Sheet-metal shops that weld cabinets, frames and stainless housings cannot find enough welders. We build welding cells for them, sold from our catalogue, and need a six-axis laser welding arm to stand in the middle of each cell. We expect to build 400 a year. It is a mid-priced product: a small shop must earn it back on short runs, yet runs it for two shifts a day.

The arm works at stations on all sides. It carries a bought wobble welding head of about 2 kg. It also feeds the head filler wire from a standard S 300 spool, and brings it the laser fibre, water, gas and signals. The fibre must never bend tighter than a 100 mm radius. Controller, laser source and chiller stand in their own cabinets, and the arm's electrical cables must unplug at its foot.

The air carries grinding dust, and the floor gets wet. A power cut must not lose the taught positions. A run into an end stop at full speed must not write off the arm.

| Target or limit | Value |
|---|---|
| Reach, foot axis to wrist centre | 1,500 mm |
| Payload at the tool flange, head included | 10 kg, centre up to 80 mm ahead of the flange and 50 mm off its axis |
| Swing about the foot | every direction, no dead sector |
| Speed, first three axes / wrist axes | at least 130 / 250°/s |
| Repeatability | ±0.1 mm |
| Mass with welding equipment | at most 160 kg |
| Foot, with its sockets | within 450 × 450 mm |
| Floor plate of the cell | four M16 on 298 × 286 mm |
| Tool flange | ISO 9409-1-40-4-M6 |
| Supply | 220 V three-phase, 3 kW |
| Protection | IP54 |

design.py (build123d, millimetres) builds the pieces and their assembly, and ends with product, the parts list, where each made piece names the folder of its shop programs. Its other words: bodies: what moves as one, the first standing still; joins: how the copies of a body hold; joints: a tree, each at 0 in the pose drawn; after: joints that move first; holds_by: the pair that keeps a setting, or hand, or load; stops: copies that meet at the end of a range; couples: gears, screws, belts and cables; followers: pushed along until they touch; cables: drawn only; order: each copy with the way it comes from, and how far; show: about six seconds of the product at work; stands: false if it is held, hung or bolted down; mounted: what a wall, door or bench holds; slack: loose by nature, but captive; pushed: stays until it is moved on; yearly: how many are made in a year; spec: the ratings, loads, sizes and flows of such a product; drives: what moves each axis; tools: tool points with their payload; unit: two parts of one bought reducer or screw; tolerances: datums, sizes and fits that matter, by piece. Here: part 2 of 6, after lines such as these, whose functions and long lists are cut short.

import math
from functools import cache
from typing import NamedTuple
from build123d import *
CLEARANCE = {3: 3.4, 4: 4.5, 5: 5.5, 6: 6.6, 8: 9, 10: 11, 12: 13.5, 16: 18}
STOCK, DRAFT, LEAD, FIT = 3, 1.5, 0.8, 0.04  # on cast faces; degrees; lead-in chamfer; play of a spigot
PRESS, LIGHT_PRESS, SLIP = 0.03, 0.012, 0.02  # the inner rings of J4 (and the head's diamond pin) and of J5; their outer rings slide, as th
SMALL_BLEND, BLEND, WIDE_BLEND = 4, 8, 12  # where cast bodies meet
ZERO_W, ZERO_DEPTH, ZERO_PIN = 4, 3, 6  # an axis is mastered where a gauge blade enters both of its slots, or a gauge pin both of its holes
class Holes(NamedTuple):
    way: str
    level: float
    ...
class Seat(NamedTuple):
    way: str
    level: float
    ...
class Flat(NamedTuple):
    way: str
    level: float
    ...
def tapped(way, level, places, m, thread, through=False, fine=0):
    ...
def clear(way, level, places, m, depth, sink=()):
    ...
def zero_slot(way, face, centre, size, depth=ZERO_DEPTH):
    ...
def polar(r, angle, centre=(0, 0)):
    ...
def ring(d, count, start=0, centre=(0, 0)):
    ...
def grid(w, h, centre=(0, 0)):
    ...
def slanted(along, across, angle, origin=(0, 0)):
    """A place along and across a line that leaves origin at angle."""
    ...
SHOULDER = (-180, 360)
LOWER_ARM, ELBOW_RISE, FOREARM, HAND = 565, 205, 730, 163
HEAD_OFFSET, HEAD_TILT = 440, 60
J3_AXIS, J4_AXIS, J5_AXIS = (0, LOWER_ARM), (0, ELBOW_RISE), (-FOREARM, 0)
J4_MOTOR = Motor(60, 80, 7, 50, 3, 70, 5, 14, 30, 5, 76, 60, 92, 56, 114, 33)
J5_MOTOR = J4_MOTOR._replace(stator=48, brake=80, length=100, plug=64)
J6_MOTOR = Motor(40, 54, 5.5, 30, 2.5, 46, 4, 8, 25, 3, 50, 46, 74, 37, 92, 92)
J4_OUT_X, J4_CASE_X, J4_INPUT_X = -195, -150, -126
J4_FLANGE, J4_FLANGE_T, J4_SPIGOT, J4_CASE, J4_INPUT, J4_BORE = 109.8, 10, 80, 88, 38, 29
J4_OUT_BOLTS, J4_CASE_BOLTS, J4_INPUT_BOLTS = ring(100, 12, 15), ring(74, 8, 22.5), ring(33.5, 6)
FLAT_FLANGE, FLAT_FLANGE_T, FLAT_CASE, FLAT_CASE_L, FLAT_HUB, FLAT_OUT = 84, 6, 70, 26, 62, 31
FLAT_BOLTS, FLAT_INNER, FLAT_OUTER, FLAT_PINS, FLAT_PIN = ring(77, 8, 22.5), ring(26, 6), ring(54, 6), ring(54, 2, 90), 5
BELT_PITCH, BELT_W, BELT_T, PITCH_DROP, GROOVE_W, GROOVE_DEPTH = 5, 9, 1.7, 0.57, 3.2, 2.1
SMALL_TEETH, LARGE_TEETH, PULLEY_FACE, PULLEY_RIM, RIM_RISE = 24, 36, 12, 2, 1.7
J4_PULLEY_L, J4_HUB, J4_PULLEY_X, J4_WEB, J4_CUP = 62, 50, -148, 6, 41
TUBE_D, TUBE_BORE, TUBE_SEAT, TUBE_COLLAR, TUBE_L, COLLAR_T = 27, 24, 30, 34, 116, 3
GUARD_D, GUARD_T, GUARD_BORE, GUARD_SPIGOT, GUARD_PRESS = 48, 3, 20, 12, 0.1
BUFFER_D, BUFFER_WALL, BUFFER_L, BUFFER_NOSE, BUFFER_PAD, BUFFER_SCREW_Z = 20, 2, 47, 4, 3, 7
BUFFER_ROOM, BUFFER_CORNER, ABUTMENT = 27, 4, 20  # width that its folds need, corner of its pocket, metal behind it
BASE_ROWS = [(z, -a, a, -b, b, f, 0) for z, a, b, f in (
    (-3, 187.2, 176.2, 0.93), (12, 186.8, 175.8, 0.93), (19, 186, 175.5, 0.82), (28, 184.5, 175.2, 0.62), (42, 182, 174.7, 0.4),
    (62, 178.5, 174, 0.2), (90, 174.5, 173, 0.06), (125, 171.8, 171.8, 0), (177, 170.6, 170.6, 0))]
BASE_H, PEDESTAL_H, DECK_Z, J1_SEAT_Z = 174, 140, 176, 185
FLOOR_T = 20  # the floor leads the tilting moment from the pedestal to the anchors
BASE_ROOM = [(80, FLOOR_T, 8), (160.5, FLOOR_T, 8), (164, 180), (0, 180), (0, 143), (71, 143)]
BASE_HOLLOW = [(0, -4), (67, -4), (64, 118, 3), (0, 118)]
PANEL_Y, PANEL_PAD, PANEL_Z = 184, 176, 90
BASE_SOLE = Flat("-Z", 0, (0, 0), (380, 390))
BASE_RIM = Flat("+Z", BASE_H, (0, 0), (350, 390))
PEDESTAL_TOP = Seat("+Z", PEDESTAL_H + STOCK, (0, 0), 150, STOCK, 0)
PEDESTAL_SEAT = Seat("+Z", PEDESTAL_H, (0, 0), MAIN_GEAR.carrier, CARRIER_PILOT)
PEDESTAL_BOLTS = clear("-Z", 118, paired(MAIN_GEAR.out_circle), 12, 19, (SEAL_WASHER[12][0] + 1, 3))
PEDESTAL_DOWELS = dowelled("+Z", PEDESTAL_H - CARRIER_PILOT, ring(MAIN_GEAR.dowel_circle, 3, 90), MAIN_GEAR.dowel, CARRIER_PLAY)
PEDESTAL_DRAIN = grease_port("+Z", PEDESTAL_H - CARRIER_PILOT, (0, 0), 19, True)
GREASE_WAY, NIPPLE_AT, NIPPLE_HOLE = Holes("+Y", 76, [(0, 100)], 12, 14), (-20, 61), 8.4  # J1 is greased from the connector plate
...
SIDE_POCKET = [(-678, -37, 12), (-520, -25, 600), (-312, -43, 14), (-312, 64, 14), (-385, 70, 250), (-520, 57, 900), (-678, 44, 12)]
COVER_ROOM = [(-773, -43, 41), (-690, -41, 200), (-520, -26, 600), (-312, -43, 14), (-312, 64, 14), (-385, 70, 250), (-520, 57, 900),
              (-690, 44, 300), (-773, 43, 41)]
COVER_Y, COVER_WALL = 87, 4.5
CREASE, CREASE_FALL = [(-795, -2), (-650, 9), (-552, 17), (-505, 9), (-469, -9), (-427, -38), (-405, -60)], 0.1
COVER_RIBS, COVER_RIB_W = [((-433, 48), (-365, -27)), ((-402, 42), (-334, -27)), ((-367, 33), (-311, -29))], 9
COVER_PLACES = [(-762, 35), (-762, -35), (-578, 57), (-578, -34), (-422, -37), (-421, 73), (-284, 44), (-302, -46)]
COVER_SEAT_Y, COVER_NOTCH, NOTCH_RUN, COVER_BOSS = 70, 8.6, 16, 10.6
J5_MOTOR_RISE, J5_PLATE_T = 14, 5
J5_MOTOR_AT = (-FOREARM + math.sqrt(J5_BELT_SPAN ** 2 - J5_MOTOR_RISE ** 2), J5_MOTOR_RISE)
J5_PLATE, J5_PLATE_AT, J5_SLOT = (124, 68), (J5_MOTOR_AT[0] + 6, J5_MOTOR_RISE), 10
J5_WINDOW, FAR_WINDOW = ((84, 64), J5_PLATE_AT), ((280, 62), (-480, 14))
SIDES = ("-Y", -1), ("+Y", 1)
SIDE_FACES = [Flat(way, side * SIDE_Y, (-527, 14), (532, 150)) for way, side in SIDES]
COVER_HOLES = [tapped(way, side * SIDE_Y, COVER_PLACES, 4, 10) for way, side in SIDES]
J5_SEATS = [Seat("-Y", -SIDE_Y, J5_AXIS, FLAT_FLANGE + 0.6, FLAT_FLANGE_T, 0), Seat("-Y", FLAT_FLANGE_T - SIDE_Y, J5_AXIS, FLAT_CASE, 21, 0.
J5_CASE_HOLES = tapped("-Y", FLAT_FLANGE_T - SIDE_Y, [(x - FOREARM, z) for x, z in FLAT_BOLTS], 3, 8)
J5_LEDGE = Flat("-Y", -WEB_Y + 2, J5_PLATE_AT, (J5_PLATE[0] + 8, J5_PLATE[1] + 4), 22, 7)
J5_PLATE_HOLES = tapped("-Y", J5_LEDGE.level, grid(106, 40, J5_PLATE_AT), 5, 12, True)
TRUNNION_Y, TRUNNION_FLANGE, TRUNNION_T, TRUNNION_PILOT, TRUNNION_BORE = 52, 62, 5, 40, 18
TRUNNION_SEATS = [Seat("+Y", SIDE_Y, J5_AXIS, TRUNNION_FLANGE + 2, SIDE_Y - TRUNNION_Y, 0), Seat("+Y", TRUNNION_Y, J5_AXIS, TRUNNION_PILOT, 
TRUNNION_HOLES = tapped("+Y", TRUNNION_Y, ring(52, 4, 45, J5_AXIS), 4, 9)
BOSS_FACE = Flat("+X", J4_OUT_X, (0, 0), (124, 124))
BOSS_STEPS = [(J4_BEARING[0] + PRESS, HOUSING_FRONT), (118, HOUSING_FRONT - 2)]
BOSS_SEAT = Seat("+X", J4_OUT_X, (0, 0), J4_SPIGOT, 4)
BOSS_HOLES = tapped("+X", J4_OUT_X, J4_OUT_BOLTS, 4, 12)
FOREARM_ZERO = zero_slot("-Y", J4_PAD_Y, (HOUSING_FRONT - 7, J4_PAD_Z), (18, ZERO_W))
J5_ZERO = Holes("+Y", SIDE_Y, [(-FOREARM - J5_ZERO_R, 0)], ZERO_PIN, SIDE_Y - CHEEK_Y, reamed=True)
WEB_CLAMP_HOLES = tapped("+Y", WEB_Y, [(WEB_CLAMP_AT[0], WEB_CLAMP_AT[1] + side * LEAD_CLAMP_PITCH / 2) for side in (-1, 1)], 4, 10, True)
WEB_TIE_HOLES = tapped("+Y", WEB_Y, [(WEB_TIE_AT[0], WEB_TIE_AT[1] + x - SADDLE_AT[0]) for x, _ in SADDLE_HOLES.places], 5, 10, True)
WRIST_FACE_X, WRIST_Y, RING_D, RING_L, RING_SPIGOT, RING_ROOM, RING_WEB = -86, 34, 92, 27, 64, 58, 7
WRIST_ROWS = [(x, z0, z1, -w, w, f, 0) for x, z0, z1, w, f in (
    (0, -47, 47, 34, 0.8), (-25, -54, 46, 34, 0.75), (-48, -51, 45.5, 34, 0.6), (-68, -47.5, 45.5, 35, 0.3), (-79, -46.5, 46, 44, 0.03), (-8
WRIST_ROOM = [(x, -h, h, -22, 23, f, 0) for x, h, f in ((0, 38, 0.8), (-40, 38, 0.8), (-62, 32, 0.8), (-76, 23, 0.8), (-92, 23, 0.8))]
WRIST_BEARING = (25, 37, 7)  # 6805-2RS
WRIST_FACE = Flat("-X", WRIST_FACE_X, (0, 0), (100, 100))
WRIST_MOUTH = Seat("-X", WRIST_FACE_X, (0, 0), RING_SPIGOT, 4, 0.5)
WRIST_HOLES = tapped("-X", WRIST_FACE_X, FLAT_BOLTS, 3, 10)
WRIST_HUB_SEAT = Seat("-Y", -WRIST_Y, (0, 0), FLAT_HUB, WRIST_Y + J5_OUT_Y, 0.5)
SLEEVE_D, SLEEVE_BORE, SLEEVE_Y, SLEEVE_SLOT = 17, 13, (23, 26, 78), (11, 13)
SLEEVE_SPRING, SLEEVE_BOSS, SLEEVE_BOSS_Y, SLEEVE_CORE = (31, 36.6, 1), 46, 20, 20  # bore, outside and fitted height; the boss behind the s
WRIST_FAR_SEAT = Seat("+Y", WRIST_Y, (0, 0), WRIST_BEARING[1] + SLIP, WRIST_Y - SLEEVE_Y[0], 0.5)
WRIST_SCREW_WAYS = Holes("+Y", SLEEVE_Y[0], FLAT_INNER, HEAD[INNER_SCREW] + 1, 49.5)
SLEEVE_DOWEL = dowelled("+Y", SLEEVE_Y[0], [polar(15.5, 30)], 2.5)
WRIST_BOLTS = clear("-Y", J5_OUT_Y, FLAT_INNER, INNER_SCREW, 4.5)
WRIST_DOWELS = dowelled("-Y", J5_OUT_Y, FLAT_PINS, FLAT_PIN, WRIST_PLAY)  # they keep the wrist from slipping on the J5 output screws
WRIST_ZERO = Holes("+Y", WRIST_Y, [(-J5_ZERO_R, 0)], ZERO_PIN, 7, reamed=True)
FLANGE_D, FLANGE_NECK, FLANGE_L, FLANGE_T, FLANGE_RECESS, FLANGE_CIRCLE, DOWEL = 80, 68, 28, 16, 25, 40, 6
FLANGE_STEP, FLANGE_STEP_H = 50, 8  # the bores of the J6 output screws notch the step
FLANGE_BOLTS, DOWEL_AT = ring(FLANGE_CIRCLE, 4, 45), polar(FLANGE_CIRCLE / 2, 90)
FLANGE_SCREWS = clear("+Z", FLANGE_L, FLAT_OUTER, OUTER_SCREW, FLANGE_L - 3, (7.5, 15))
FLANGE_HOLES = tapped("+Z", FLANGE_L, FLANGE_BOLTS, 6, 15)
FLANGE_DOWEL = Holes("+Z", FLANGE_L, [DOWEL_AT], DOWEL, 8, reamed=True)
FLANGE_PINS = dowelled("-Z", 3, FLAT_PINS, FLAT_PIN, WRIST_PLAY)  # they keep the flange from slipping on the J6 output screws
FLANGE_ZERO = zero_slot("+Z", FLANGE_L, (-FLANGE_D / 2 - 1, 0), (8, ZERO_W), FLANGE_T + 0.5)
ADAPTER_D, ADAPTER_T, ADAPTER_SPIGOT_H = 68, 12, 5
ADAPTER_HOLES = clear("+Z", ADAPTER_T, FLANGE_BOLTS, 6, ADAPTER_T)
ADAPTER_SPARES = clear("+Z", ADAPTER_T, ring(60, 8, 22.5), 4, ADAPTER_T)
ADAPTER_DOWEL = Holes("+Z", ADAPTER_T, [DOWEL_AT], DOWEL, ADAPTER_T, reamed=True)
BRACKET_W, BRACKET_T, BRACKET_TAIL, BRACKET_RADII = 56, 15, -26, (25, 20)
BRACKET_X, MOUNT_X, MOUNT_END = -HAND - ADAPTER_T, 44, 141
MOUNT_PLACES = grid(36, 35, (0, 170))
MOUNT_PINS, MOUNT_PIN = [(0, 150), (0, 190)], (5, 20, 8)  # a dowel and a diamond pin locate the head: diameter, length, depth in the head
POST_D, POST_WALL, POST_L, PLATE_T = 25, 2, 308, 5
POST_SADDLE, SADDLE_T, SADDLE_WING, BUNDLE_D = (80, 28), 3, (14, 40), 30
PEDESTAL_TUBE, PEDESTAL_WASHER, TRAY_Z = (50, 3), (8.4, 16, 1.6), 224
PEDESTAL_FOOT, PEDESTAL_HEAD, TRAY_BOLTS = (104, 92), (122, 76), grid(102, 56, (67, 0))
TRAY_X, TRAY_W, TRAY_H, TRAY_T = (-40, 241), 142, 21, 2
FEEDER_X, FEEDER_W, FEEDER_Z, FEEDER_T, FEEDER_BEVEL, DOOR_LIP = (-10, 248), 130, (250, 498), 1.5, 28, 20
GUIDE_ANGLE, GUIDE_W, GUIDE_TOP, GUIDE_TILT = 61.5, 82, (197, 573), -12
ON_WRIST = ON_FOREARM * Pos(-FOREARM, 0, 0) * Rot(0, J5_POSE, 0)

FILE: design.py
HEAD_IN_WRIST = Pos(-HEAD_OFFSET, 0, 0) * Rot(0, HEAD_TILT, 0)
ON_HEAD = ON_WRIST * HEAD_IN_WRIST
ON_GUIDE = Pos(GUIDE_TOP[0], 0, GUIDE_TOP[1]) * Rot(0, -GUIDE_TILT, 0)


# ================================================================ Modelling helpers
WAYS = {"+X": Vector(1, 0, 0), "-X": Vector(-1, 0, 0), "+Y": Vector(0, 1, 0), "-Y": Vector(0, -1, 0), "+Z": Vector(0, 0, 1), "-Z": Vector(0, 0, -1)}
DOWN, UP = (Align.CENTER, Align.CENTER, Align.MAX), (Align.CENTER, Align.CENTER, Align.MIN)


def spot(way, level, place):
    u, v = place
    return Vector({"X": (level, u, v), "Y": (u, level, v), "Z": (u, v, level)}[way[-1]])


def facing(way, level, place=(0, 0), clock=0):
    """The place on a face whose z looks along way; clock turns its x from the first of the face's coordinates to the second."""
    return Plane(spot(way, level, place), spot(way, 0, polar(1, clock)), WAYS[way]).location


def outline(corners, to_space, inset=0):
    """A closed outline through corners (u, v) or (u, v, radius), moved in by inset."""
    points = [complex(*c[:2]) for c in corners]
    sense = math.copysign(1, sum((a.conjugate() * b).imag for a, b in zip(points, points[1:] + points[:1])))
    runs = []
    for k, corner in enumerate(corners):
        a, b = points[k] - points[k - 1], points[(k + 1) % len(points)] - points[k]
        a, b = a / abs(a), b / abs(b)
        turn = math.atan2((b / a).imag, (b / a).real)
        tip = points[k] + inset * sense * 1j * (a + b) / (1 + math.cos(turn))
        r = max(corner[2] - inset * sense * math.copysign(1, turn), 0.5) if len(corner) > 2 else 0
        reach = r * math.tan(abs(turn) / 2)
        crest = tip + (b - a) / abs(b - a) * r * (1 / math.cos(turn / 2) - 1) if r else tip
        runs.append([to_space((p.real, p.imag)) for p in (tip - a * reach, crest, tip + b * reach)])
    edges = []
    for before, run in zip(runs[-1:] + runs, runs):
        if (run[0] - before[2]).length > 1e-6:
            edges.append(Edge.make_line(before[2], run[0]))
        if (run[2] - run[0]).length > 1e-6:
            edges.append(Edge.make_three_point_arc(*run))
    return Face(Wire(edges))


def sketch(way, level, corners, inset=0):
    return outline(corners, lambda place: spot(way, level, place), inset)


def oblong(size, centre=(0, 0), corner=0, turn=0):
    places = [slanted(*p, turn, centre) for p in grid(*size)] if turn else grid(*size, centre)
    return [(*p, corner) if corner else p for p in places]


def prism(way, level, corners, height, mode=Mode.ADD, taper=0, inset=0):
    face = sketch(way, level, corners, inset)
    face = face if face.normal_at().dot(WAYS[way]) > 0 else -face
    return extrude(face, height, taper=taper, mode=mode)


def spin(profile, axis="Z", centre=(0, 0), mode=Mode.ADD):
    """Revolves a profile of (radius, level) about an axis through centre."""
    face = outline(profile, lambda p: spot(axis, p[1], (centre[0] + p[0], centre[1])))
    return revolve(face, Axis(spot(axis, 0, centre), WAYS["+" + axis]), mode=mode)


def sector(profile, start, end, mode=Mode.ADD):
    """Revolves a profile of (radius, level) about z, from one angle to another."""
    return revolve(outline(profile, lambda p: spot("Z", p[1], polar(p[0], start))), Axis.Z, end - start, mode=mode)


def band(r0, r1, z0, z1):
    return [(r0, z0), (r1, z0), (r1, z1), (r0, z1)]


def barrel(way, level, places, d, height, mode=Mode.ADD):
    with Locations(*(facing(way, level, place) for place in places)):
        Cylinder(d / 2, height, align=UP, mode=mode)


def pad(way, level, centre, d, height, taper=3):
    """A round cast boss, d across at its top."""
    with Locations(facing(way, level, centre)):
        Cone(d / 2 + height * math.tan(math.radians(taper)), d / 2, height, align=DOWN)


def block(x, half, z, mode=Mode.ADD, corner=0):
    prism("+Y", -half, oblong((x[1] - x[0], z[1] - z[0]), (sum(x) / 2, sum(z) / 2), corner), 2 * half, mode)


def machine(*features):
    """Cuts flats, seats and holes."""
    for f in features:
        if isinstance(f, Flat):
            prism(f.way, f.level, oblong(f.size, f.centre, f.corner, f.turn), f.height, Mode.SUBTRACT)
            continue
        if isinstance(f, Seat):
            r, places = f.d / 2, [f.centre]
            shape = [(0, 0.5), (r + f.lead, 0.5), *([(r + f.lead, 0), (r, -f.lead)] if f.lead else []), (r, -f.depth), (0, -f.depth)]
        else:
            places, top = f.places, -f.sink[1] if f.sink else 0
            steps = [*([(f.sink[0], 8, top)] if f.sink else []), *([(f.tap, top, -f.thread)] if f.tap else [])]
            if not f.tap or f.depth > f.thread:
                steps.append((f.d, -f.thread or top, -f.depth))
            shape = [(0, steps[0][1]), *((d / 2, z) for d, *ends in steps for z in ends), (0, steps[-1][2])]
        cutter = Solid.revolve(outline(shape, lambda p: Vector(p[0], 0, p[1])), 360, Axis.Z)
        with Locations(*(facing(f.way, f.level, place) for place in places)):
            add(cutter, mode=Mode.SUBTRACT)


def quarters(axis, row, lean):
    """The four curves of a row's section; both sides lean in from y = 0 by the draft."""
    level, u0, u1, y0, y1, full, crown = row
    a, b, c = 0.331 + 0.669 * full, 0.866 + 0.134 * full, 0.631 + 0.369 * full
    poles = [(1, 0), (1, a), (b, c), (c, b), (a, 1), (0, 1)]
    curves = []
    for u, y, step in ((u1, y1, 1), (u0, y1, -1), (u0, y0, 1), (u1, y0, -1)):
        points = [(crown + p * (u - crown - math.copysign(lean * q * abs(y), u - crown)), q * y) for p, q in poles[::step]]
        curves.append(Edge.make_bezier(*(Vector(level, v, w) if axis == "X" else Vector(w, v, level) for w, v in points)))
    return curves


def even(rows, count):
    """Rows at even steps, on curves that pass through the given ones and never overshoot them."""
    steps = [math.hypot(b[0] - a[0], max(abs(v - u) for u, v in zip(a[1:5], b[1:5])), 60 * (b[5] - a[5])) for a, b in zip(rows, rows[1:])]
    rates = [[(v - u) / h for u, v in zip(a, b)] for a, b, h in zip(rows, rows[1:], steps)]
    slopes = [rates[0], *([2 * p * q / (p + q) if p * q > 0 else 0 for p, q in zip(a, b)] for a, b in zip(rates, rates[1:])), rates[-1]]
    for i in range(count):
        s, k = i * sum(steps) / (count - 1), 0
        while k < len(steps) - 1 and s > steps[k]:
            s, k = s - steps[k], k + 1
        t, h = s / steps[k], steps[k]
        yield [(1 + 2 * t) * (1 - t) ** 2 * a + t * (1 - t) ** 2 * h * p + t * t * (3 - 2 * t) * b + t * t * (t - 1) * h * q
               for a, b, p, q in zip(rows[k], rows[k + 1], slopes[k], slopes[k + 1])]


def body(axis, rows, angle=1.2, count=16, nose=0):
    """A smooth solid through rows; nose closes the first row with a half turn about y, toward that side."""
    lean = math.tan(math.radians(angle))
    solid = Solid.make_loft([Wire(quarters(axis, row, lean)) for row in even(rows, count)])
    if not nose:
        return solid
    first, *_, last = quarters(axis, rows[0], lean)
    half = Face(Wire([last, first, Edge.make_line(first @ 1, last @ 0)]))
    return solid.fuse(Solid.revolve(half, 180, Axis((rows[0][0], 0, 0), (0, nose, 0))))


def slab(corners, y, near, far, radii=(0, 0), inset=0, angle=DRAFT):
    """An outline drawn from the parting at y to both sides, with draft and rounded edges."""
    halves = []
    for way, reach, radius in zip(("-Y", "+Y"), (near, far), radii):
        with BuildPart() as half:
            prism(way, y, corners, reach, inset=inset)
            if angle:
                draft([f for f in half.faces() if abs(f.normal_at().Y) < 0.5], Plane(facing(way, y)), angle)
            if radius:
                fillet(half.faces().sort_by(Axis((0, 0, 0), WAYS[way]))[-1].edges(), radius)
        halves.append(half.part)
    return halves[0] + halves[1]


# ================================================================ Castings
@cache
def base_casting():
    with BuildPart() as part:
        add(body("Z", BASE_ROWS, 0, 22))
        prism("+Z", -STOCK, oblong((PANEL_PAD, 60), (0, PANEL_Y - 24), 9), BASE_H + 2 * STOCK, taper=1.2)
        fillet(part.edges(Select.NEW), BLEND)
        spin(BASE_ROOM, mode=Mode.SUBTRACT)
        prism("+Z", FLOOR_T - 1, oblong(*BATTERY_BOSS), BATTERY_BOSS_TOP + 1 - FLOOR_T, taper=1.2)
        fillet(part.edges(Select.NEW), 3)
        sector(LEDGE, TRACK_AT - LEDGE_ARC / 2, TRACK_AT + LEDGE_ARC / 2)
        fillet(part.edges(Select.NEW), 3)
        spin(BASE_HOLLOW, mode=Mode.SUBTRACT)
    return part.part


def make_base():
    with BuildPart() as part:
        add(base_casting())
        machine(BASE_SOLE, BASE_RIM, PEDESTAL_TOP, PEDESTAL_SEAT, PEDESTAL_BOLTS, PEDESTAL_DOWELS, PEDESTAL_DRAIN)
        machine(*ANCHOR_SPOTS, ANCHOR_HOLES, CLAMP_HOLES, DRUM_HOLES, J1_ZERO)
        sector(band(*TRACK_RADII, TRACK_Z, BASE_H), *TRACK_ENDS, Mode.SUBTRACT)
        sector(band(STOP_R, UNDERCUT_R, TRACK_Z, TRACK_Z + DOG_FOOT_H), *TRACK_ENDS, Mode.SUBTRACT)
        machine(*J1_POCKETS, J1_BUFFER_HOLES)
        machine(BATTERY_RECESS, BATTERY_BOX, BATTERY_LID_HOLES, BOARD_HOLES, BATTERY_WAY)
        machine(PANEL_FACE, SCREW_RELIEFS, PANEL_WINDOW, PANEL_SCREWS, GREASE_WAY)
    return part.part


def buffer_pad(seat, angle):
    """The outline of a J2 buffer's bed and abutment."""
    return oblong((J2_BED + ABUTMENT, BUFFER_ROOM), polar((J2_BED - ABUTMENT) / 2, angle, seat), 4, angle)


@cache
def turret_skin():
    with BuildPart() as part:
        spin(DECK)
        add(body("Z", SUPPORT_ROWS))
        fillet(part.edges(Select.NEW), WIDE_BLEND)
        spin(BARREL, "Y", SHOULDER)
        for (way, side), rib in zip(SIDES, (RIB, FAR_RIB)):
            prism(way, side * RIB_Y, rib, RIB_T, taper=12)
            prism(way, 0, ZERO_TAB, 11, taper=3)
        prism("+Y", FAR_WEB_Y, FAR_WEB, RIB_T, taper=DRAFT)
        for seat, angle in J2_BUFFERS:
            prism("+Y", J2_PAD_Y, buffer_pad(seat, angle), BARREL_END_Y - J2_PAD_Y, taper=DRAFT)
        prism("+Z", J1_MOTOR_Z - 4, oblong((132, 132), corner=23), STOCK + 4)
        pad("+Z", EYE_Z + STOCK, (SHOULDER[0], 0), EYE_BOSS, 12, 10)
        prism("+Y", ZERO_LUG_Y, ZERO_LUG, ZERO_LUG_T, taper=DRAFT)
        prism("-Y", -RIB_Y - RIB_T + 1, oblong((52, 18), SADDLE_AT, 8), 4, taper=10)
    return part.part


@cache
def turret_room():
    """The hollow under the shoulder, and the cored bore for the J1 reducer."""
    with BuildPart() as part:
        add(body("Z", SUPPORT_ROOM, 0, 10))
        barrel("+Y", -110, [SHOULDER], 204, 220, Mode.SUBTRACT)
        barrel("+Z", 160, [(0, 0)], 202, 120, Mode.SUBTRACT)
        prism("+Y", J2_PAD_Y, buffer_pad(*J2_BUFFERS[0]), BARREL_END_Y - J2_PAD_Y, Mode.SUBTRACT, inset=-6)
        prism("+Y", J2_BUFFER_Y - 8, oblong(J2_RELIEF.size, J2_RELIEF.centre, J2_RELIEF.corner, J2_RELIEF.turn), J2_RELIEF.height, Mode.SUBTRACT, inset=-8)
        spin(J1_CORED)
    return part.part

def make_turret():
    with BuildPart() as part:
        add(turret_skin())
        add(turret_room(), mode=Mode.SUBTRACT)
        spin(J2_CORED, "Y", SHOULDER, Mode.SUBTRACT)
        machine(TURRET_SOLE, *J1_SEATS, J1_CASE_HOLES, J1_MOTOR_FACE, J1_MOTOR_HOLES, J1_FILL)
        machine(BARREL_FACE, *J2_SEATS, J2_CASE_HOLES, J2_MOTOR_FACE, J2_MOTOR_HOLES, J2_FILL)
        machine(J1_CASE_DOWEL, J2_CASE_DOWEL, UPPER_CLAMP_HOLES, TAB_ZERO, J2_ZERO)
        machine(STOP_BLOCK_SEAT, STOP_BLOCK_FACE, STOP_BLOCK_BOLTS, *J2_POCKETS, J2_RELIEF, J2_BUFFER_HOLES)
        collar(*V_RING[:2], DECK_Z, DECK_Z + V_RING[2], Mode.SUBTRACT)
        machine(EYE_FACE, EYE_HOLE, FOOT_FACE, FOOT_HOLES, JUNCTION_FACE, HARNESS_HOLE, JUNCTION_HOLES, SADDLE_FACE, SADDLE_HOLES)
    return part.part


@cache
def lower_arm_skin():
    with BuildPart() as part:
        add(slab(ARM, ARM_PARTING, ARM_W / 2, ARM_W / 2, (6, 20)))
        for centre, _, _, cap, _ in ARM_HUBS:
            pad("+Y", CAP_Y + STOCK, centre, cap, 24, 8)
            fillet(part.edges(Select.NEW), BLEND)
        with BuildSketch(facing("-Y", ARM_Y, STOP_BOSS_AT, STOP_BOSS_TILT)):
            SlotOverall(*STOP_BOSS)
        extrude(amount=ARM_Y + STOCK - STOP_BOSS_Y, taper=DRAFT)
        fillet(part.faces().filter_by(Plane.XZ).sort_by(Axis.Y)[1].inner_wires()[0].edges(), 3)
    return part.part


@cache
def lower_arm_room():
    with BuildPart() as part:
        add(slab(ARM, ARM_PARTING, ARM_W / 2 - ARM_WALL, ARM_W / 2 - ARM_WALL, (4, 14), ARM_WALL))
        for centre, gear, opening, cap, floor in ARM_HUBS:
            spin([(0, ARM_Y), (gear.carrier / 2 + 14, ARM_Y), (gear.carrier / 2 - 2, floor + 2), (0, floor + 2)], "Y", centre, Mode.SUBTRACT)
            barrel("+Y", CAP_Y - 15, [centre], cap + 2, 15, Mode.SUBTRACT)
            barrel("+Y", CAP_Y - 20, [centre], opening, 20 + STOCK)
        barrel("+Y", ARM_Y, BUMPERS, 30, 35, Mode.SUBTRACT)
        prism("+Y", ARM_Y + ARM_WALL - 1, oblong(*STOP_BOSS_BACK), 7, Mode.SUBTRACT, 30)
    return part.part


def make_lower_arm():
    with BuildPart() as part:
        add(lower_arm_skin())
        add(lower_arm_room(), mode=Mode.SUBTRACT)
        machine(*ARM_SEATS, *ARM_DOWELS, *ARM_DRAINS, *BUMPER_SPOTS, BUMPER_HOLES, STOP_BOSS_FACE, MARK_HOLE, ARM_ZERO)
        machine(*ARM_CAP_FACES, *ARM_BOLTS, *ARM_CAP_HOLES, ARM_EARTH)
    return part.part


def zero_pad(centre, height=20):
    prism("-Y", J4_PAD_Y + height, oblong(J4_PAD, centre, 3), height, taper=3)


@cache
def elbow_skin():
    with BuildPart() as belt_case:
        prism("-Y", 0, BELT_CASE, -BELT_CASE_Y, taper=DRAFT)
        fillet(belt_case.edges().filter_by(Axis.X).group_by(Axis.Y)[0], 14)
    with BuildPart() as part:
        add(slab(NECK, 0, NECK_W, NECK_W, (NECK_EDGE, NECK_EDGE)))
        add(body("X", HOUSING_ROWS))
        fillet(part.edges(Select.NEW), WIDE_BLEND)
        spin(ELBOW_BARREL, "Y")
        fillet(part.edges(Select.NEW), BLEND)
        add(belt_case.part)
        fillet(part.edges(Select.NEW), 2)
        prism("+Y", NECK_W - 10, [polar(60, LUG_ANGLES[0]), (*polar(LUG_R + 4, LUG_ANGLES[0]), 5), (*polar(LUG_R + 4, LUG_ANGLES[1]), 5),
                                  polar(60, LUG_ANGLES[1])], LUG_Y - NECK_W + 10, taper=DRAFT)
        fillet(part.edges(Select.NEW), 3)
        for face in PORT_FACES:
            pad(face.way, face.level, face.centre, OUTLET_D, 8, 10)
        add(slab(oblong((POST_FOOT[0] + 4, 30), (POST_X, POST_Z - 11)), 0, POST_FOOT[1] / 2 + 1, POST_FOOT[1] / 2 + 1))
        fillet(part.edges(Select.NEW), SMALL_BLEND)
        prism("+Y", NECK_W - 10, PLUS_LUG, LUG_Y - NECK_W + 10, taper=DRAFT)
        zero_pad((HOUSING_FRONT + 3.5, ELBOW_RISE + J4_PAD_Z))
    return part.part


@cache
def elbow_room():
    """The J4 reducer's room, the belt's room and the cable way up the neck."""
    with BuildPart() as part:
        add(body("X", FRONT_ROOM, 0, 8))
        add(body("X", BACK_ROOM, 0, 8))
        spin([(0, HOUSING_FRONT - 4), (67, HOUSING_FRONT - 4), (67, -215), (28, -215), (28, -130), (0, -130)], "X", J4_AXIS)
        prism("+X", BELT_ROOM_X, oblong((106, 58), (J4_MOTOR_AT[0] + 22, J4_MOTOR_AT[1]), 7), 43)
        add(slab(NECK_ROOM, 0, NECK_W - 10, NECK_W - 10, (4, 4), angle=0))
        prism("+Z", 98, oblong((40, 48), (-113, 0), 10), 45)
        for way, y, centre in PORTS:
            barrel(way, math.copysign(NECK_W - 20, y), [centre], PORT_BORE, 26)
    return part.part


@cache
def elbow_bore():
    with BuildPart() as part:
        spin(J3_CORED, "Y")
    return part.part


def make_elbow_housing():
    with BuildPart() as part:
        add(elbow_skin())
        add([elbow_room(), elbow_bore()], mode=Mode.SUBTRACT)
        machine(ELBOW_FACE, *J3_SEATS, J3_CASE_HOLES, J3_MOTOR_FACE, J3_MOTOR_HOLES, *PORT_FACES, *PORT_HOLES)
        machine(*HOUSING_FACES, *J4_SEATS, J4_CASE_HOLES, J4_MOTOR_FACE, J4_MOTOR_SEAT, J4_MOTOR_HOLES, BELT_COVER_HOLES)
        machine(SHELF_FACE, SHELF_HOLES, J3_FILL, POST_FACE, POST_HOLES, J3_CASE_DOWEL, J3_ZERO, J4_ZERO)
    return part.part


@cache
def forearm_form():
    """The forearm with both covers on."""
    return body("X", FOREARM_ROWS, 1.1, 34, -1)


@cache
def forearm_skin():
    with BuildPart() as part:
        add(forearm_form())
        block((-800, -250), SIDE_Y + STOCK, (-100, 100), Mode.INTERSECT)
        spin(FOREARM_FLANGE, "X")
        zero_pad((HOUSING_FRONT - 8.2, J4_PAD_Z))
        for way, side in SIDES:
            add(slab(SIDE_POCKET, side * (SIDE_Y + STOCK), SIDE_Y + STOCK - WEB_Y, SIDE_Y + STOCK - WEB_Y, (3, 3), angle=3), mode=Mode.SUBTRACT)
    return part.part


@cache
def forearm_room():
    """The hollow with its two windows and the bore, and the gap of the fork with both cheek bores."""
    with BuildPart() as part:
        add(body("X", FOREARM_ROOM, 0, 14))
        barrel("+X", -250, [(0, 0)], 69, 60)
        for (way, side), (size, centre) in zip(SIDES, (J5_WINDOW, FAR_WINDOW)):
            prism(way, side * 20, oblong(size, centre, 8), WEB_Y - 19)
        barrel("+Y", -WEB_Y, J5_PLATE_HOLES.places, 14, 13, Mode.SUBTRACT)
        prism("+Z", -80, [(-800, -CHEEK_Y), (THROAT_X, -CHEEK_Y, 6), (THROAT_X, CHEEK_Y, 6), (-800, CHEEK_Y)], 160)
        for (way, side), d in zip(SIDES, (FLAT_CASE, TRUNNION_PILOT)):
            barrel(way, 0, [J5_AXIS], d - 2 * STOCK, SIDE_Y + STOCK + 1)
    return part.part


def make_forearm():
    with BuildPart() as part:
        add(forearm_skin())
        add(forearm_room(), mode=Mode.SUBTRACT)
        machine(*SIDE_FACES, *COVER_HOLES, *J5_SEATS, J5_CASE_HOLES, J5_LEDGE, J5_PLATE_HOLES, *TRUNNION_SEATS, TRUNNION_HOLES)
        machine(BOSS_FACE, BOSS_SEAT, BOSS_HOLES, WEB_CLAMP_HOLES, WEB_TIE_HOLES, FOREARM_ZERO, J5_ZERO)
        (seat, seat_x), (shoulder, shoulder_x) = BOSS_STEPS
        spin([(seat / 2 - 2 * LEAD, J4_OUT_X + LEAD), (seat / 2, J4_OUT_X - LEAD), (seat / 2, seat_x), (shoulder / 2, seat_x), (shoulder / 2, shoulder_x),
              (90, shoulder_x), (90, J4_OUT_X + LEAD)], "X", mode=Mode.SUBTRACT)
    return part.part


def facet(y):
    """All that lies outside the sloping face below the cover's crease."""
    crease = Edge.make_spline([Vector(x, y, z) for x, z in CREASE])
    corner = Vector(CREASE[0][0], y, CREASE[-1][1])
    face = Face(Wire([crease, Edge.make_line(crease @ 1, corner), Edge.make_line(corner, crease @ 0)]))
    return Solid.extrude(face, Vector(0, 90 * CREASE_FALL, -90))


@cache
def cover_room():
    with BuildPart() as part:
        add(slab(COVER_ROOM, 2 * STOCK - SIDE_Y, COVER_Y - COVER_WALL - SIDE_Y + 2 * STOCK, 1, (7, 0), -0.3, 2))
        add(facet(COVER_WALL - COVER_Y - 0.3), mode=Mode.SUBTRACT)
        barrel("-Y", 2 * STOCK + 2 - SIDE_Y, COVER_PLACES, COVER_BOSS, 40, Mode.SUBTRACT)
        # A full wall round each screw's notch; it ends short of the rim, clear of the J5 reducer's flange
        barrel("-Y", COVER_WALL - COVER_SEAT_Y, COVER_PLACES, COVER_NOTCH + 2 * COVER_WALL, 40, Mode.SUBTRACT)
    return part.part


@cache
def cover_skin():
    """The near cover, with stock on its rim."""
    with BuildPart() as part:
        add(forearm_form())
        prism("-Y", 2 - SIDE_Y, oblong((560, 200), (-520, 0)), 40, Mode.INTERSECT)
        add(facet(-COVER_Y - 0.3), mode=Mode.SUBTRACT)
        for a, b in COVER_RIBS:
            with BuildSketch(facing("-Y", 3 - COVER_Y)):
                SlotArc(Edge.make_line(a, b), COVER_RIB_W)
            extrude(amount=4, taper=30)
    return part.part


def cover_holes(way, side):
    return clear(way, side * COVER_SEAT_Y, COVER_PLACES, 4, COVER_SEAT_Y - SIDE_Y)


def cover_notches(way, side):
    """Each screw head lies in a notch that opens to the nearest edge."""
    runs = [(NOTCH_RUN, 0) if x > -290 else (0, math.copysign(NOTCH_RUN, z)) for x, z in COVER_PLACES]
    return [Flat(way, side * COVER_SEAT_Y, (x + dx / 2, z + dz / 2), (COVER_NOTCH + abs(dx), COVER_NOTCH + abs(dz)), 18, COVER_NOTCH / 2)
            for (x, z), (dx, dz) in zip(COVER_PLACES, runs)]


def cover_rim(way, side):
    return SIDE_FACES[side < 0]._replace(level=side * SIDE_Y, size=(560, 150))


@cache
def make_near_cover():
    with BuildPart() as part:
        add(cover_skin())
        add(cover_room(), mode=Mode.SUBTRACT)
        machine(cover_rim(*SIDES[0]), *cover_notches(*SIDES[0]), cover_holes(*SIDES[0]))
    return part.part


def make_far_cover():
    with BuildPart() as part:
        add(mirror(make_near_cover(), Plane.XZ, mode=Mode.PRIVATE))
    return part.part


@cache
def wrist_skin():
    return body("X", WRIST_ROWS, 1.2, 14, 1)


@cache
def wrist_room():
    with BuildPart() as part:
        add(body("X", WRIST_ROOM, 0, 10, 1))
        barrel("+Y", SLEEVE_BOSS_Y, [(0, 0)], SLEEVE_BOSS, WRIST_Y - SLEEVE_BOSS_Y, Mode.SUBTRACT)
        barrel("+Y", 10, [(0, 0)], SLEEVE_CORE, WRIST_Y - 9)
    return part.part


def make_wrist_body():
    with BuildPart() as part:
        add(wrist_skin())
        add(wrist_room(), mode=Mode.SUBTRACT)
        machine(WRIST_FACE, WRIST_MOUTH, WRIST_HOLES, WRIST_HUB_SEAT, WRIST_BOLTS, WRIST_DOWELS, WRIST_ZERO)
        machine(WRIST_FAR_SEAT, WRIST_SCREW_WAYS, SLEEVE_DOWEL)
    return part.part


# ================================================================ Turned and milled pieces
def pulley_r(teeth):
    return teeth * BELT_PITCH / (2 * math.pi) - PITCH_DROP


def grooves(teeth, top):
    """The round-bottomed grooves of an HTD pulley, down to its rim."""
    with BuildSketch(Plane.XY.offset(top)) as gaps:
        with PolarLocations(pulley_r(teeth) - GROOVE_DEPTH + GROOVE_W / 2 + 2, teeth):
            SlotCenterToCenter(4, GROOVE_W)
    extrude(gaps.sketch, -PULLEY_FACE, mode=Mode.SUBTRACT)


def key_height(shaft, key, play=0.3):
    return shaft / 2 + 0.4 * key + play


def keyway(shaft, key, z0, z1, mode=Mode.SUBTRACT):
    with Locations((0, 0, z0)):
        Box(key_height(shaft, key) if mode == Mode.SUBTRACT else key_height(shaft, key, 0), key, z1 - z0, align=(Align.MIN, Align.CENTER, Align.MIN), mode=mode)


PULLEY_L = PULLEY_RIM + PULLEY_FACE
PULLEY_SET = tapped("+Y", pulley_r(SMALL_TEETH), [(0, PULLEY_RIM + PULLEY_FACE / 2)], 4, 12.5, True)
PULLEY = [(J4_MOTOR.shaft / 2 + 0.5, 0), (pulley_r(SMALL_TEETH) + RIM_RISE, 0), (pulley_r(SMALL_TEETH) + RIM_RISE, PULLEY_RIM),
          (pulley_r(SMALL_TEETH), PULLEY_RIM), (pulley_r(SMALL_TEETH), PULLEY_L), (J4_MOTOR.shaft / 2 + 0.5, PULLEY_L),
          (J4_MOTOR.shaft / 2, PULLEY_L - 0.5), (J4_MOTOR.shaft / 2, 0.5)]


def make_pulley():
    with BuildPart() as part:
        spin(PULLEY)
        grooves(SMALL_TEETH, PULLEY_L)
        keyway(J4_MOTOR.shaft, J4_MOTOR.key, 0, PULLEY_L)
        machine(PULLEY_SET)
    return part.part


J4_RIM_Z, J4_SOCKET = J4_PULLEY_L - PULLEY_L, J4_INPUT_X - J4_PULLEY_X
J4_PULLEY_BOLTS = clear("+Z", J4_SOCKET + J4_WEB, J4_INPUT_BOLTS, 3, J4_WEB)  # they draw the web onto the end of the input shaft
J4_PULLEY = [(J4_INPUT / 2 + 0.5, 0), (J4_HUB / 2 - 0.5, 0), (J4_HUB / 2, 0.5), (J4_HUB / 2, J4_RIM_Z), (pulley_r(LARGE_TEETH) + RIM_RISE, J4_RIM_Z),
             (pulley_r(LARGE_TEETH) + RIM_RISE, J4_RIM_Z + PULLEY_RIM), (pulley_r(LARGE_TEETH), J4_RIM_Z + PULLEY_RIM), (pulley_r(LARGE_TEETH), J4_PULLEY_L),
             (J4_CUP / 2 + 0.5, J4_PULLEY_L), (J4_CUP / 2, J4_PULLEY_L - 0.5), (J4_CUP / 2, J4_SOCKET + J4_WEB), (TUBE_D / 2 + 0.5, J4_SOCKET + J4_WEB),
             (TUBE_D / 2 + 0.5, J4_SOCKET), (J4_INPUT / 2, J4_SOCKET), (J4_INPUT / 2, 0.5)]


def make_j4_pulley():
    with BuildPart() as part:
        spin(J4_PULLEY)
        grooves(LARGE_TEETH, J4_PULLEY_L)
        machine(J4_PULLEY_BOLTS)
    return part.part


CABLE_TUBE = [(TUBE_BORE / 2 + 1, 0), (TUBE_COLLAR / 2, 0), (TUBE_COLLAR / 2, COLLAR_T), ((TUBE_SEAT - FIT) / 2, COLLAR_T), ((TUBE_SEAT - FIT) / 2, COLLAR_T + 10),
              (TUBE_D / 2, COLLAR_T + 13), (TUBE_D / 2, TUBE_L), (TUBE_BORE / 2 + 0.8, TUBE_L), (TUBE_BORE / 2, TUBE_L - 0.8), (TUBE_BORE / 2, 1)]


def make_cable_tube():
    with BuildPart() as part:
        spin(CABLE_TUBE)
    return part.part


GUARD_R = (TUBE_BORE + GUARD_PRESS) / 2
LEAD_GUARD = [(GUARD_BORE / 2 + 0.8, -GUARD_SPIGOT), (GUARD_R - 0.5, -GUARD_SPIGOT), (GUARD_R, 0.5 - GUARD_SPIGOT), (GUARD_R, 0), (GUARD_D / 2, 0), (GUARD_D / 2, GUARD_T - 1),
              (GUARD_D / 2 - 1, GUARD_T), (GUARD_BORE / 2 + 2, GUARD_T), (GUARD_BORE / 2, GUARD_T - 2), (GUARD_BORE / 2, LEAD - GUARD_SPIGOT)]


def make_lead_guard():
    with BuildPart() as part:
        spin(LEAD_GUARD)
    return part.part


SLEEVE_R = (WRIST_BEARING[1] - FIT) / 2
LEAD_SLEEVE = [(SLEEVE_BORE / 2 + 1, SLEEVE_Y[0]), (SLEEVE_R - 0.5, SLEEVE_Y[0]), (SLEEVE_R, SLEEVE_Y[0] + 0.5), (SLEEVE_R, SLEEVE_Y[1]), (SLEEVE_D / 2, SLEEVE_Y[1]),
               (SLEEVE_D / 2, SLEEVE_Y[2] - 0.5), (SLEEVE_D / 2 - 0.5, SLEEVE_Y[2]), (SLEEVE_BORE / 2 + 0.5, SLEEVE_Y[2]), (SLEEVE_BORE / 2, SLEEVE_Y[2] - 0.5),
               (SLEEVE_BORE / 2, SLEEVE_Y[0] + 1)]

SLEEVE_MOUTH = Flat("+Z", SLEEVE_Y[2] - SLEEVE_SLOT[1], (SLEEVE_D / 2, 0), (SLEEVE_D, SLEEVE_SLOT[0]), SLEEVE_SLOT[1], SLEEVE_SLOT[0] / 2)
SLEEVE_KEY = Holes("+Z", SLEEVE_Y[1], [(x, -z) for x, z in SLEEVE_DOWEL.places], SLEEVE_DOWEL.d + 0.2, SLEEVE_Y[1] - SLEEVE_Y[0])


def make_lead_sleeve():
    with BuildPart() as part:
        spin(LEAD_SLEEVE)
        machine(SLEEVE_MOUTH, SLEEVE_KEY)
    return part.part


BUFFER_R, BUFFER_BORE_R = BUFFER_D / 2, BUFFER_D / 2 - BUFFER_WALL
BUFFER = [(0, BUFFER_L - BUFFER_NOSE), (BUFFER_BORE_R, BUFFER_L - BUFFER_NOSE), (BUFFER_BORE_R, 0.2), (BUFFER_BORE_R + 0.2, 0), (BUFFER_R - 0.3, 0), (BUFFER_R, 0.3),
          (BUFFER_R, BUFFER_L - 0.3), (BUFFER_R - 0.3, BUFFER_L), (0, BUFFER_L)]
BUFFER_HOLE = clear("-X", -BUFFER_R, [(0, BUFFER_SCREW_Z)], 4, BUFFER_D, (8, 1))


@cache
def make_buffer():
    with BuildPart() as part:
        spin(BUFFER)
        machine(BUFFER_HOLE)
    return part.part


def dog_outline(level, foot):
    """About the J1 axis. Each end lies flat against the stop block, or against a buffer."""
    radii = TRACK_RADII[0] + DOG_PLAY, TRACK_RADII[1] - DOG_PLAY
    corners = [(r, DOG_LEAD - math.degrees(math.asin(STOP_BLOCK[0] / 2 / r))) for r in radii] + [(UNDERCUT_R - DOG_PLAY, DOG_FOOT_ARC / 2)] * foot
    left, middle, right = ([spot("Z", level, polar(r, side * angle)) for r, angle in corners] for side in (1, 0, -1))
    arcs = [Edge.make_three_point_arc(left[k], middle[k], right[k]) for k in (0, -1)]
    return Face(Wire([*arcs, *(Edge.make_line(a, b) for end in (left, right) for a, b in zip(end, end[1:]))]))


def make_stop_dog():
    with BuildPart() as part:
        extrude(dog_outline(0, False), DOG_H, WAYS["+Z"])
        extrude(dog_outline(0, True), DOG_FOOT_H - DOG_PLAY, WAYS["+Z"])
    return part.part


STOP_BLOCK_OUTLINE = oblong([size - STOP_BLOCK_PLAY for size in STOP_BLOCK], corner=4)
STOP_BLOCK_TAPS = tapped("+Z", STOP_BLOCK_H, ring(STOP_BLOCK_PITCH, 2), 8, STOP_BLOCK_H, True)


def make_stop_block():
    with BuildPart() as part:
        prism("+Z", 0, STOP_BLOCK_OUTLINE, STOP_BLOCK_H)
        machine(STOP_BLOCK_TAPS)
    return part.part


# The pilot reaches through the cheek and shields the bearing.
STUB_Z, STUB_R, PILOT_R = WRIST_Y - TRUNNION_Y, (WRIST_BEARING[0] + LIGHT_PRESS) / 2, (TRUNNION_PILOT - FIT) / 2
STUB_END = STUB_Z - WRIST_BEARING[2]
TRUNNION = [(TRUNNION_BORE / 2 + 1, STUB_END), (STUB_R - LEAD, STUB_END), (STUB_R, STUB_END + LEAD), (STUB_R, STUB_Z), (STUB_R + 1.7, STUB_Z),
            (STUB_R + 1.7, STUB_Z + 0.8), (PILOT_R - 0.5, STUB_Z + 0.8), (PILOT_R, STUB_Z + 1.3), (PILOT_R, 0), (TRUNNION_FLANGE / 2, 0),
            (TRUNNION_FLANGE / 2, TRUNNION_T - 0.5), (TRUNNION_FLANGE / 2 - 0.5, TRUNNION_T), (TRUNNION_BORE / 2 + 2, TRUNNION_T),
            (TRUNNION_BORE / 2, TRUNNION_T - 2), (TRUNNION_BORE / 2, STUB_END + 1)]
TRUNNION_BOLTS = clear("+Z", TRUNNION_T, [(x + FOREARM, z) for x, z in TRUNNION_HOLES.places], 4, TRUNNION_T)


def make_trunnion():
    with BuildPart() as part:
        spin(TRUNNION)
        machine(TRUNNION_BOLTS)
    return part.part


RING_FLOOR, RING_STEP = RING_L - FLAT_FLANGE_T, 12
J6_RING = [(RING_ROOM / 2, -3), (RING_SPIGOT / 2 - FIT - 0.5, -3), (RING_SPIGOT / 2 - FIT, -2.5), (RING_SPIGOT / 2 - FIT, 0), (RING_D / 2, 0),
           (RING_D / 2, RING_STEP), (RING_D / 2 - 0.8, RING_STEP + 0.8), (RING_D / 2 - 0.8, RING_L - 1), (RING_D / 2 - 1.8, RING_L),
           (FLAT_FLANGE / 2 + 0.5, RING_L), (FLAT_FLANGE / 2, RING_L - 0.5), (FLAT_FLANGE / 2, RING_FLOOR),
           (J6_MOTOR.spigot / 2, RING_FLOOR), (J6_MOTOR.spigot / 2, RING_FLOOR - RING_WEB + 0.5), (J6_MOTOR.spigot / 2 + 0.5, RING_FLOOR - RING_WEB),
           (RING_ROOM / 2, RING_FLOOR - RING_WEB)]
RING_BOLTS = clear("+Z", RING_FLOOR, FLAT_BOLTS, 3, RING_FLOOR)
RING_MOTOR_HOLES = tapped("+Z", RING_FLOOR, ring(J6_MOTOR.circle, 4, 45), 4, RING_WEB, True)
RING_ZERO = zero_slot("+Z", RING_L, (RING_D / 2 - 2, 0), (12, ZERO_W))  # faces the tool flange's slot at J6 = 0


def make_j6_ring():
    with BuildPart() as part:
        spin(J6_RING)
        machine(RING_BOLTS, RING_MOTOR_HOLES, RING_ZERO)
    return part.part


TOOL_FLANGE = [(0, 3), (FLAT_HUB / 2, 3), (FLAT_HUB / 2, 0.5), (FLAT_HUB / 2 + 0.5, 0), (FLANGE_NECK / 2, 0), (FLANGE_NECK / 2, FLANGE_L - FLANGE_T),
               (FLANGE_D / 2 - 1.5, FLANGE_L - FLANGE_T), (FLANGE_D / 2, FLANGE_L - FLANGE_T + 1.5), (FLANGE_D / 2, FLANGE_L - FLANGE_STEP_H - 1), (FLANGE_D / 2 - 1, FLANGE_L - FLANGE_STEP_H),
               (FLANGE_STEP / 2, FLANGE_L - FLANGE_STEP_H), (FLANGE_STEP / 2, FLANGE_L - 0.5), (FLANGE_STEP / 2 - 0.5, FLANGE_L),
               (FLANGE_RECESS / 2 + 0.5, FLANGE_L), (FLANGE_RECESS / 2, FLANGE_L - 0.5), (FLANGE_RECESS / 2, FLANGE_L - 6), (0, FLANGE_L - 6)]


def make_tool_flange():
    with BuildPart() as part:
        spin(TOOL_FLANGE)
        machine(FLANGE_SCREWS, FLANGE_HOLES, FLANGE_DOWEL, FLANGE_PINS, FLANGE_ZERO)
    return part.part


SPIGOT_R = (FLANGE_RECESS - FIT) / 2
ADAPTER = [(0, -ADAPTER_SPIGOT_H), (SPIGOT_R - 0.5, -ADAPTER_SPIGOT_H), (SPIGOT_R, 0.5 - ADAPTER_SPIGOT_H), (SPIGOT_R, 0), (ADAPTER_D / 2 - 0.5, 0), (ADAPTER_D / 2, 0.5),
           (ADAPTER_D / 2, ADAPTER_T - 1), (ADAPTER_D / 2 - 1, ADAPTER_T), (SPIGOT_R, ADAPTER_T), (SPIGOT_R, ADAPTER_T + 2.5), (SPIGOT_R - 0.5, ADAPTER_T + 3), (0, ADAPTER_T + 3)]


def make_adapter():
    with BuildPart() as part:
        spin(ADAPTER)
        machine(ADAPTER_HOLES, ADAPTER_SPARES, ADAPTER_DOWEL)
    return part.part


def from_head(x, z):
    point = (HEAD_IN_WRIST * Pos(x, 0, z)).position
    return point.X, point.Z


def knee(x, mount_x):
    """Where a face of the bracket's flange leg meets one of its head leg."""
    (x0, z0), (x1, z1) = from_head(mount_x, 0), from_head(mount_x, 1)
    return x, z0 + (x - x0) * (z1 - z0) / (x1 - x0)


BRACKET = [(BRACKET_X, BRACKET_TAIL, 2), (*knee(BRACKET_X, MOUNT_X), BRACKET_RADII[0]), (*from_head(MOUNT_X, MOUNT_END), 2),
           (*from_head(MOUNT_X + BRACKET_T, MOUNT_END), 2), (*knee(BRACKET_X - BRACKET_T, MOUNT_X + BRACKET_T), BRACKET_RADII[1]), (BRACKET_X - BRACKET_T, BRACKET_TAIL, 2)]
BRACKET_SEAT = Seat("+X", BRACKET_X, (0, 0), FLANGE_RECESS, 4, 0.5)
BRACKET_BOLTS = clear("+X", BRACKET_X, FLANGE_BOLTS, 6, BRACKET_T)
BRACKET_DOWEL = Holes("+X", BRACKET_X, [DOWEL_AT], DOWEL, 6, reamed=True)
MOUNT_BOLTS = clear("+X", MOUNT_X + BRACKET_T, MOUNT_PLACES, 6, BRACKET_T, (11, 6))
MOUNT_DOWELS = Holes("+X", MOUNT_X + BRACKET_T, MOUNT_PINS, MOUNT_PIN[0], BRACKET_T, reamed=True)


def make_head_bracket():
    with BuildPart() as part:
        prism("+Y", -BRACKET_W / 2, BRACKET, BRACKET_W)
        machine(BRACKET_SEAT, BRACKET_BOLTS, BRACKET_DOWEL)
        with Locations(*(HEAD_IN_WRIST * facing("+X", MOUNT_BOLTS.level, place) for place in MOUNT_PLACES)):
            for d, depth in ((MOUNT_BOLTS.d, BRACKET_T), MOUNT_BOLTS.sink):
                Cylinder(d / 2, depth, align=DOWN, mode=Mode.SUBTRACT)
        with Locations(*(HEAD_IN_WRIST * facing("+X", MOUNT_DOWELS.level, place) for place in MOUNT_PINS)):
            Cylinder(MOUNT_DOWELS.d / 2, BRACKET_T, align=DOWN, mode=Mode.SUBTRACT)
    return part.part


# ================================================================ Sheet and tube
def pierce(places, d, way="+Z", level=0, depth=20):
    barrel(way, level, places, d, depth, Mode.SUBTRACT)


def plate(corners, t, *holes):
    """A flat plate with groups of (places, diameter)."""
    with BuildPart() as part:
        prism("+Z", 0, corners, t)
        for places, d in holes:
            pierce(places, d)
    return part.part


def cap(d, bolts, hole=GROMMET_HOLE):
    with BuildPart() as part:
        Cylinder(d / 2, CAP_T, align=UP)
        pierce(ring(bolts, 4, 45), CLEARANCE[4])
        if hole:
            pierce([(0, 0)], hole)
    return part.part


def make_shoulder_cap():
    return cap(ARM_HUBS[0][3], sum(ARM_HUBS[0][2:4]) / 2)


def make_elbow_cap():
    return cap(ARM_HUBS[1][3], sum(ARM_HUBS[1][2:4]) / 2)


def make_inlet_cap():
    return cap(OUTLET_D, PORT_CIRCLE)


def make_tube_lid():
    return cap(LID_D, LID_CIRCLE, 0)


LID_TAPS = tapped("+Z", BELT_COVER_T, LID_HOLES + COVER_CLAMP_PLACES, 4, BELT_COVER_T, True)


def make_belt_cover():
    return plate(BELT_COVER, BELT_COVER_T, (BELT_COVER_HOLES.places, CLEARANCE[4]), (LID_TAPS.places, LID_TAPS.tap), ([J4_AXIS], LID_BORE))


PANEL_TAPS = tapped("+Z", PANEL_T, [*SOCKET_PLACES, EARTH_AT], 4, PANEL_T, True)


def make_connector_plate():
    with BuildPart() as part:
        prism("+Z", 0, oblong(PANEL, corner=6), PANEL_T)
        for socket in SOCKETS:
            prism("+Z", 0, oblong(socket.cut, socket.at, 3), PANEL_T, Mode.SUBTRACT)
        pierce([(x, z - PANEL_Z) for x, z in PANEL_SCREWS.places], CLEARANCE[5])
        pierce([NIPPLE_AT], NIPPLE_HOLE)
        machine(PANEL_TAPS)
    return part.part


def make_battery_lid():
    return plate(oblong(BATTERY_LID, BATTERY_AT, 8), CAP_T, (BATTERY_LID_HOLES.places, CLEARANCE[4]))


def make_battery_gasket():
    with BuildPart() as part:
        prism("+Z", 0, oblong(BATTERY_LID, BATTERY_AT, 8), GASKET_T)
        prism("+Z", 0, oblong(BATTERY_BOX.size, BATTERY_AT, BATTERY_BOX.corner), GASKET_T, Mode.SUBTRACT)
        pierce(BATTERY_LID_HOLES.places, CLEARANCE[4])
    return part.part


BOARD_PLUG, HOLDERS = (29, 0), [(21, 9.2), (21, -9.2)]
HOLDER_PEGS = [(x + dx, y + dy) for x, y in HOLDERS for dx, dy in ((-2.75, -6), (-49.25, 6))]


def make_battery_board():
    return plate(oblong(BOARD), BOARD_T, (grid(*BOARD_PITCH), 3.2), (HOLDER_PEGS, 2.64))


PLATE_CENTRE = (J5_PLATE_AT[0] - J5_MOTOR_AT[0], 0)
PLATE_TAPS = tapped("+Z", J5_PLATE_T, ring(J5_MOTOR.circle, 4, 45), J5_MOTOR.bolt, J5_PLATE_T, True)


def make_motor_plate():  # the slots set the J5 belt's tension
    with BuildPart() as part:
        prism("+Z", 0, oblong(J5_PLATE, PLATE_CENTRE, 7), J5_PLATE_T)
        pierce([(0, 0)], J5_MOTOR.spigot + 0.4)
        machine(PLATE_TAPS)
        with BuildSketch():
            with Locations(*((x - J5_MOTOR_AT[0], z - J5_MOTOR_AT[1]) for x, z in J5_PLATE_HOLES.places)):
                SlotOverall(J5_SLOT, CLEARANCE[5])
        extrude(amount=J5_PLATE_T, mode=Mode.SUBTRACT)
    return part.part


def make_post_foot():
    return plate(oblong(POST_FOOT, corner=5), PLATE_T, ([(0, y) for _, y in POST_HOLES.places], CLEARANCE[6]), ([(0, 0)], 6))


def make_post():
    with BuildPart() as part:
        Cylinder(POST_D / 2, POST_L, align=UP)
        pierce([(0, 0)], POST_D - 2 * POST_WALL, depth=POST_L)
    return part.part


def folded(line, t, r):
    """The section of a sheet whose outer face follows line, turning left at each corner with inner radius r."""
    points = [complex(*p) for p in line]
    ways = [(b - a) / abs(b - a) for a, b in zip(points, points[1:])]
    inner = [p + t * 1j * (a + b) / (1 + (b / a).real) for p, a, b in zip(points, ways[:1] + ways, ways + ways[-1:])]
    ends = (0, len(points) - 1)
    return [(p.real, p.imag, *(() if k in ends else (radius,))) for side, radius in ((list(enumerate(points)), r + t), (list(enumerate(inner))[::-1], r)) for k, p in side]


def feeder_panel(line, edge):
    """A folded sheet of the feeder's length; edge: the break all round both of its faces."""
    with BuildPart() as part:
        prism("+X", FEEDER_X[0], folded(line, FEEDER_T, FEEDER_T), FEEDER_X[1] - FEEDER_X[0])
        if edge:
            tips = part.faces().sort_by(SortBy.AREA).filter_by(GeomType.PLANE).filter_by(lambda f: abs(f.normal_at().X) < 0.5)[:2]
            cut = [e for face in (*tips, *part.faces().filter_by(Plane.YZ)) for e in face.edges() if abs(e.length - FEEDER_T) > 0.01]
            chamfer(set(cut), edge)
    return part.part


def loop_shelf(t):
    """The shelf with a ramp at each end."""
    run, drop = polar(*LOOP_RAMP)
    top = [(0, LOOP_SHELF_Z), (3, LOOP_SHELF_Z, 6), (3 + run, LOOP_SHELF_Z - drop)]
    ramp = sketch("+X", LOOP_SHELF_R, top + [(y, z - t, *r) for y, z, *r in top[::-1]])
    with BuildPart() as part:
        sector(band(LOOP_SHELF_R, DRUM_R[1] + DRUM_WALL, LOOP_SHELF_Z - t, LOOP_SHELF_Z), *LOOP_SHELF_ENDS)
        for angle, end in zip(LOOP_SHELF_ENDS, (ramp.mirror(Plane.XZ), ramp)):
            extrude(Rot(0, 0, angle) * end, DRUM_R[1] - 2 - LOOP_SHELF_R, spot("Z", 0, polar(1, angle)))
    return part.part


def loop_mouth():
    """The opening under the shelf."""
    a, b = DRUM_MOUTH
    with BuildPart() as part:
        prism("+Z", FLOOR_T, [polar(70, a), *(polar(160, a + (b - a) * k / 3) for k in range(4)), polar(70, b)], LOOP_SHELF_Z - DRUM_T - FLOOR_T, taper=MOUTH_DRAFT)
    return part.part


def make_loop_guide():
    (r0, r1), lean = DRUM_R, (DRUM_TOP - FLOOR_T) * math.tan(math.radians(DRUM_DRAFT))
    with BuildPart() as part:
        spin([(r0, FLOOR_T), (r1 + DRUM_WALL, FLOOR_T, 4), (r1 + DRUM_WALL + lean, DRUM_TOP), (r1 + lean, DRUM_TOP, 1.5), (r1, FLOOR_T + DRUM_T, 1.5), (r0, FLOOR_T + DRUM_T)])
        add(loop_mouth(), mode=Mode.SUBTRACT)
        add(loop_shelf(DRUM_T))
        fillet(part.edges().filter_by(GeomType.CIRCLE).filter_by_position(Axis.Z, LOOP_SHELF_Z, LOOP_SHELF_Z).sort_by(SortBy.RADIUS)[-1], 1.5)
        pierce(DRUM_HOLES.places, CLEARANCE[5], level=FLOOR_T)
    return part.part


WING = polar(*SADDLE_WING, (POST_SADDLE[1] / 2, 0))
SADDLE_LINE = [(-WING[0], WING[1]), (-POST_SADDLE[1] / 2, 0), (POST_SADDLE[1] / 2, 0), WING]


def make_post_saddle():
    with BuildPart() as part:
        prism("+X", -POST_SADDLE[0] / 2, folded(SADDLE_LINE, SADDLE_T, SADDLE_T), POST_SADDLE[0])
    return part.part


PEDESTAL_L = TRAY_Z - SHELF_Z - 2 * PLATE_T


def make_pedestal_foot():
    return plate(oblong(PEDESTAL_FOOT, (PEDESTAL_X, 0), 5), PLATE_T, (SHELF_HOLES.places, CLEARANCE[8]), ([(PEDESTAL_X, 0)], 6))


def make_pedestal_head():
    return plate(oblong(PEDESTAL_HEAD, ((TRAY_BOLTS[0][0] + TRAY_BOLTS[1][0]) / 2, 0), 5), PLATE_T, (TRAY_BOLTS, CLEARANCE[6]))


def make_pedestal():
    side, wall = PEDESTAL_TUBE
    with BuildPart() as part:
        prism("+Z", 0, oblong((side, side), corner=2 * wall), PEDESTAL_L)
        prism("+Z", 0, oblong((side, side), corner=2 * wall), PEDESTAL_L, Mode.SUBTRACT, inset=wall)
    return part.part


TRAY_LINE = [(-TRAY_W / 2, TRAY_H), (-TRAY_W / 2, 0), (TRAY_W / 2, 0), (TRAY_W / 2, TRAY_H)]
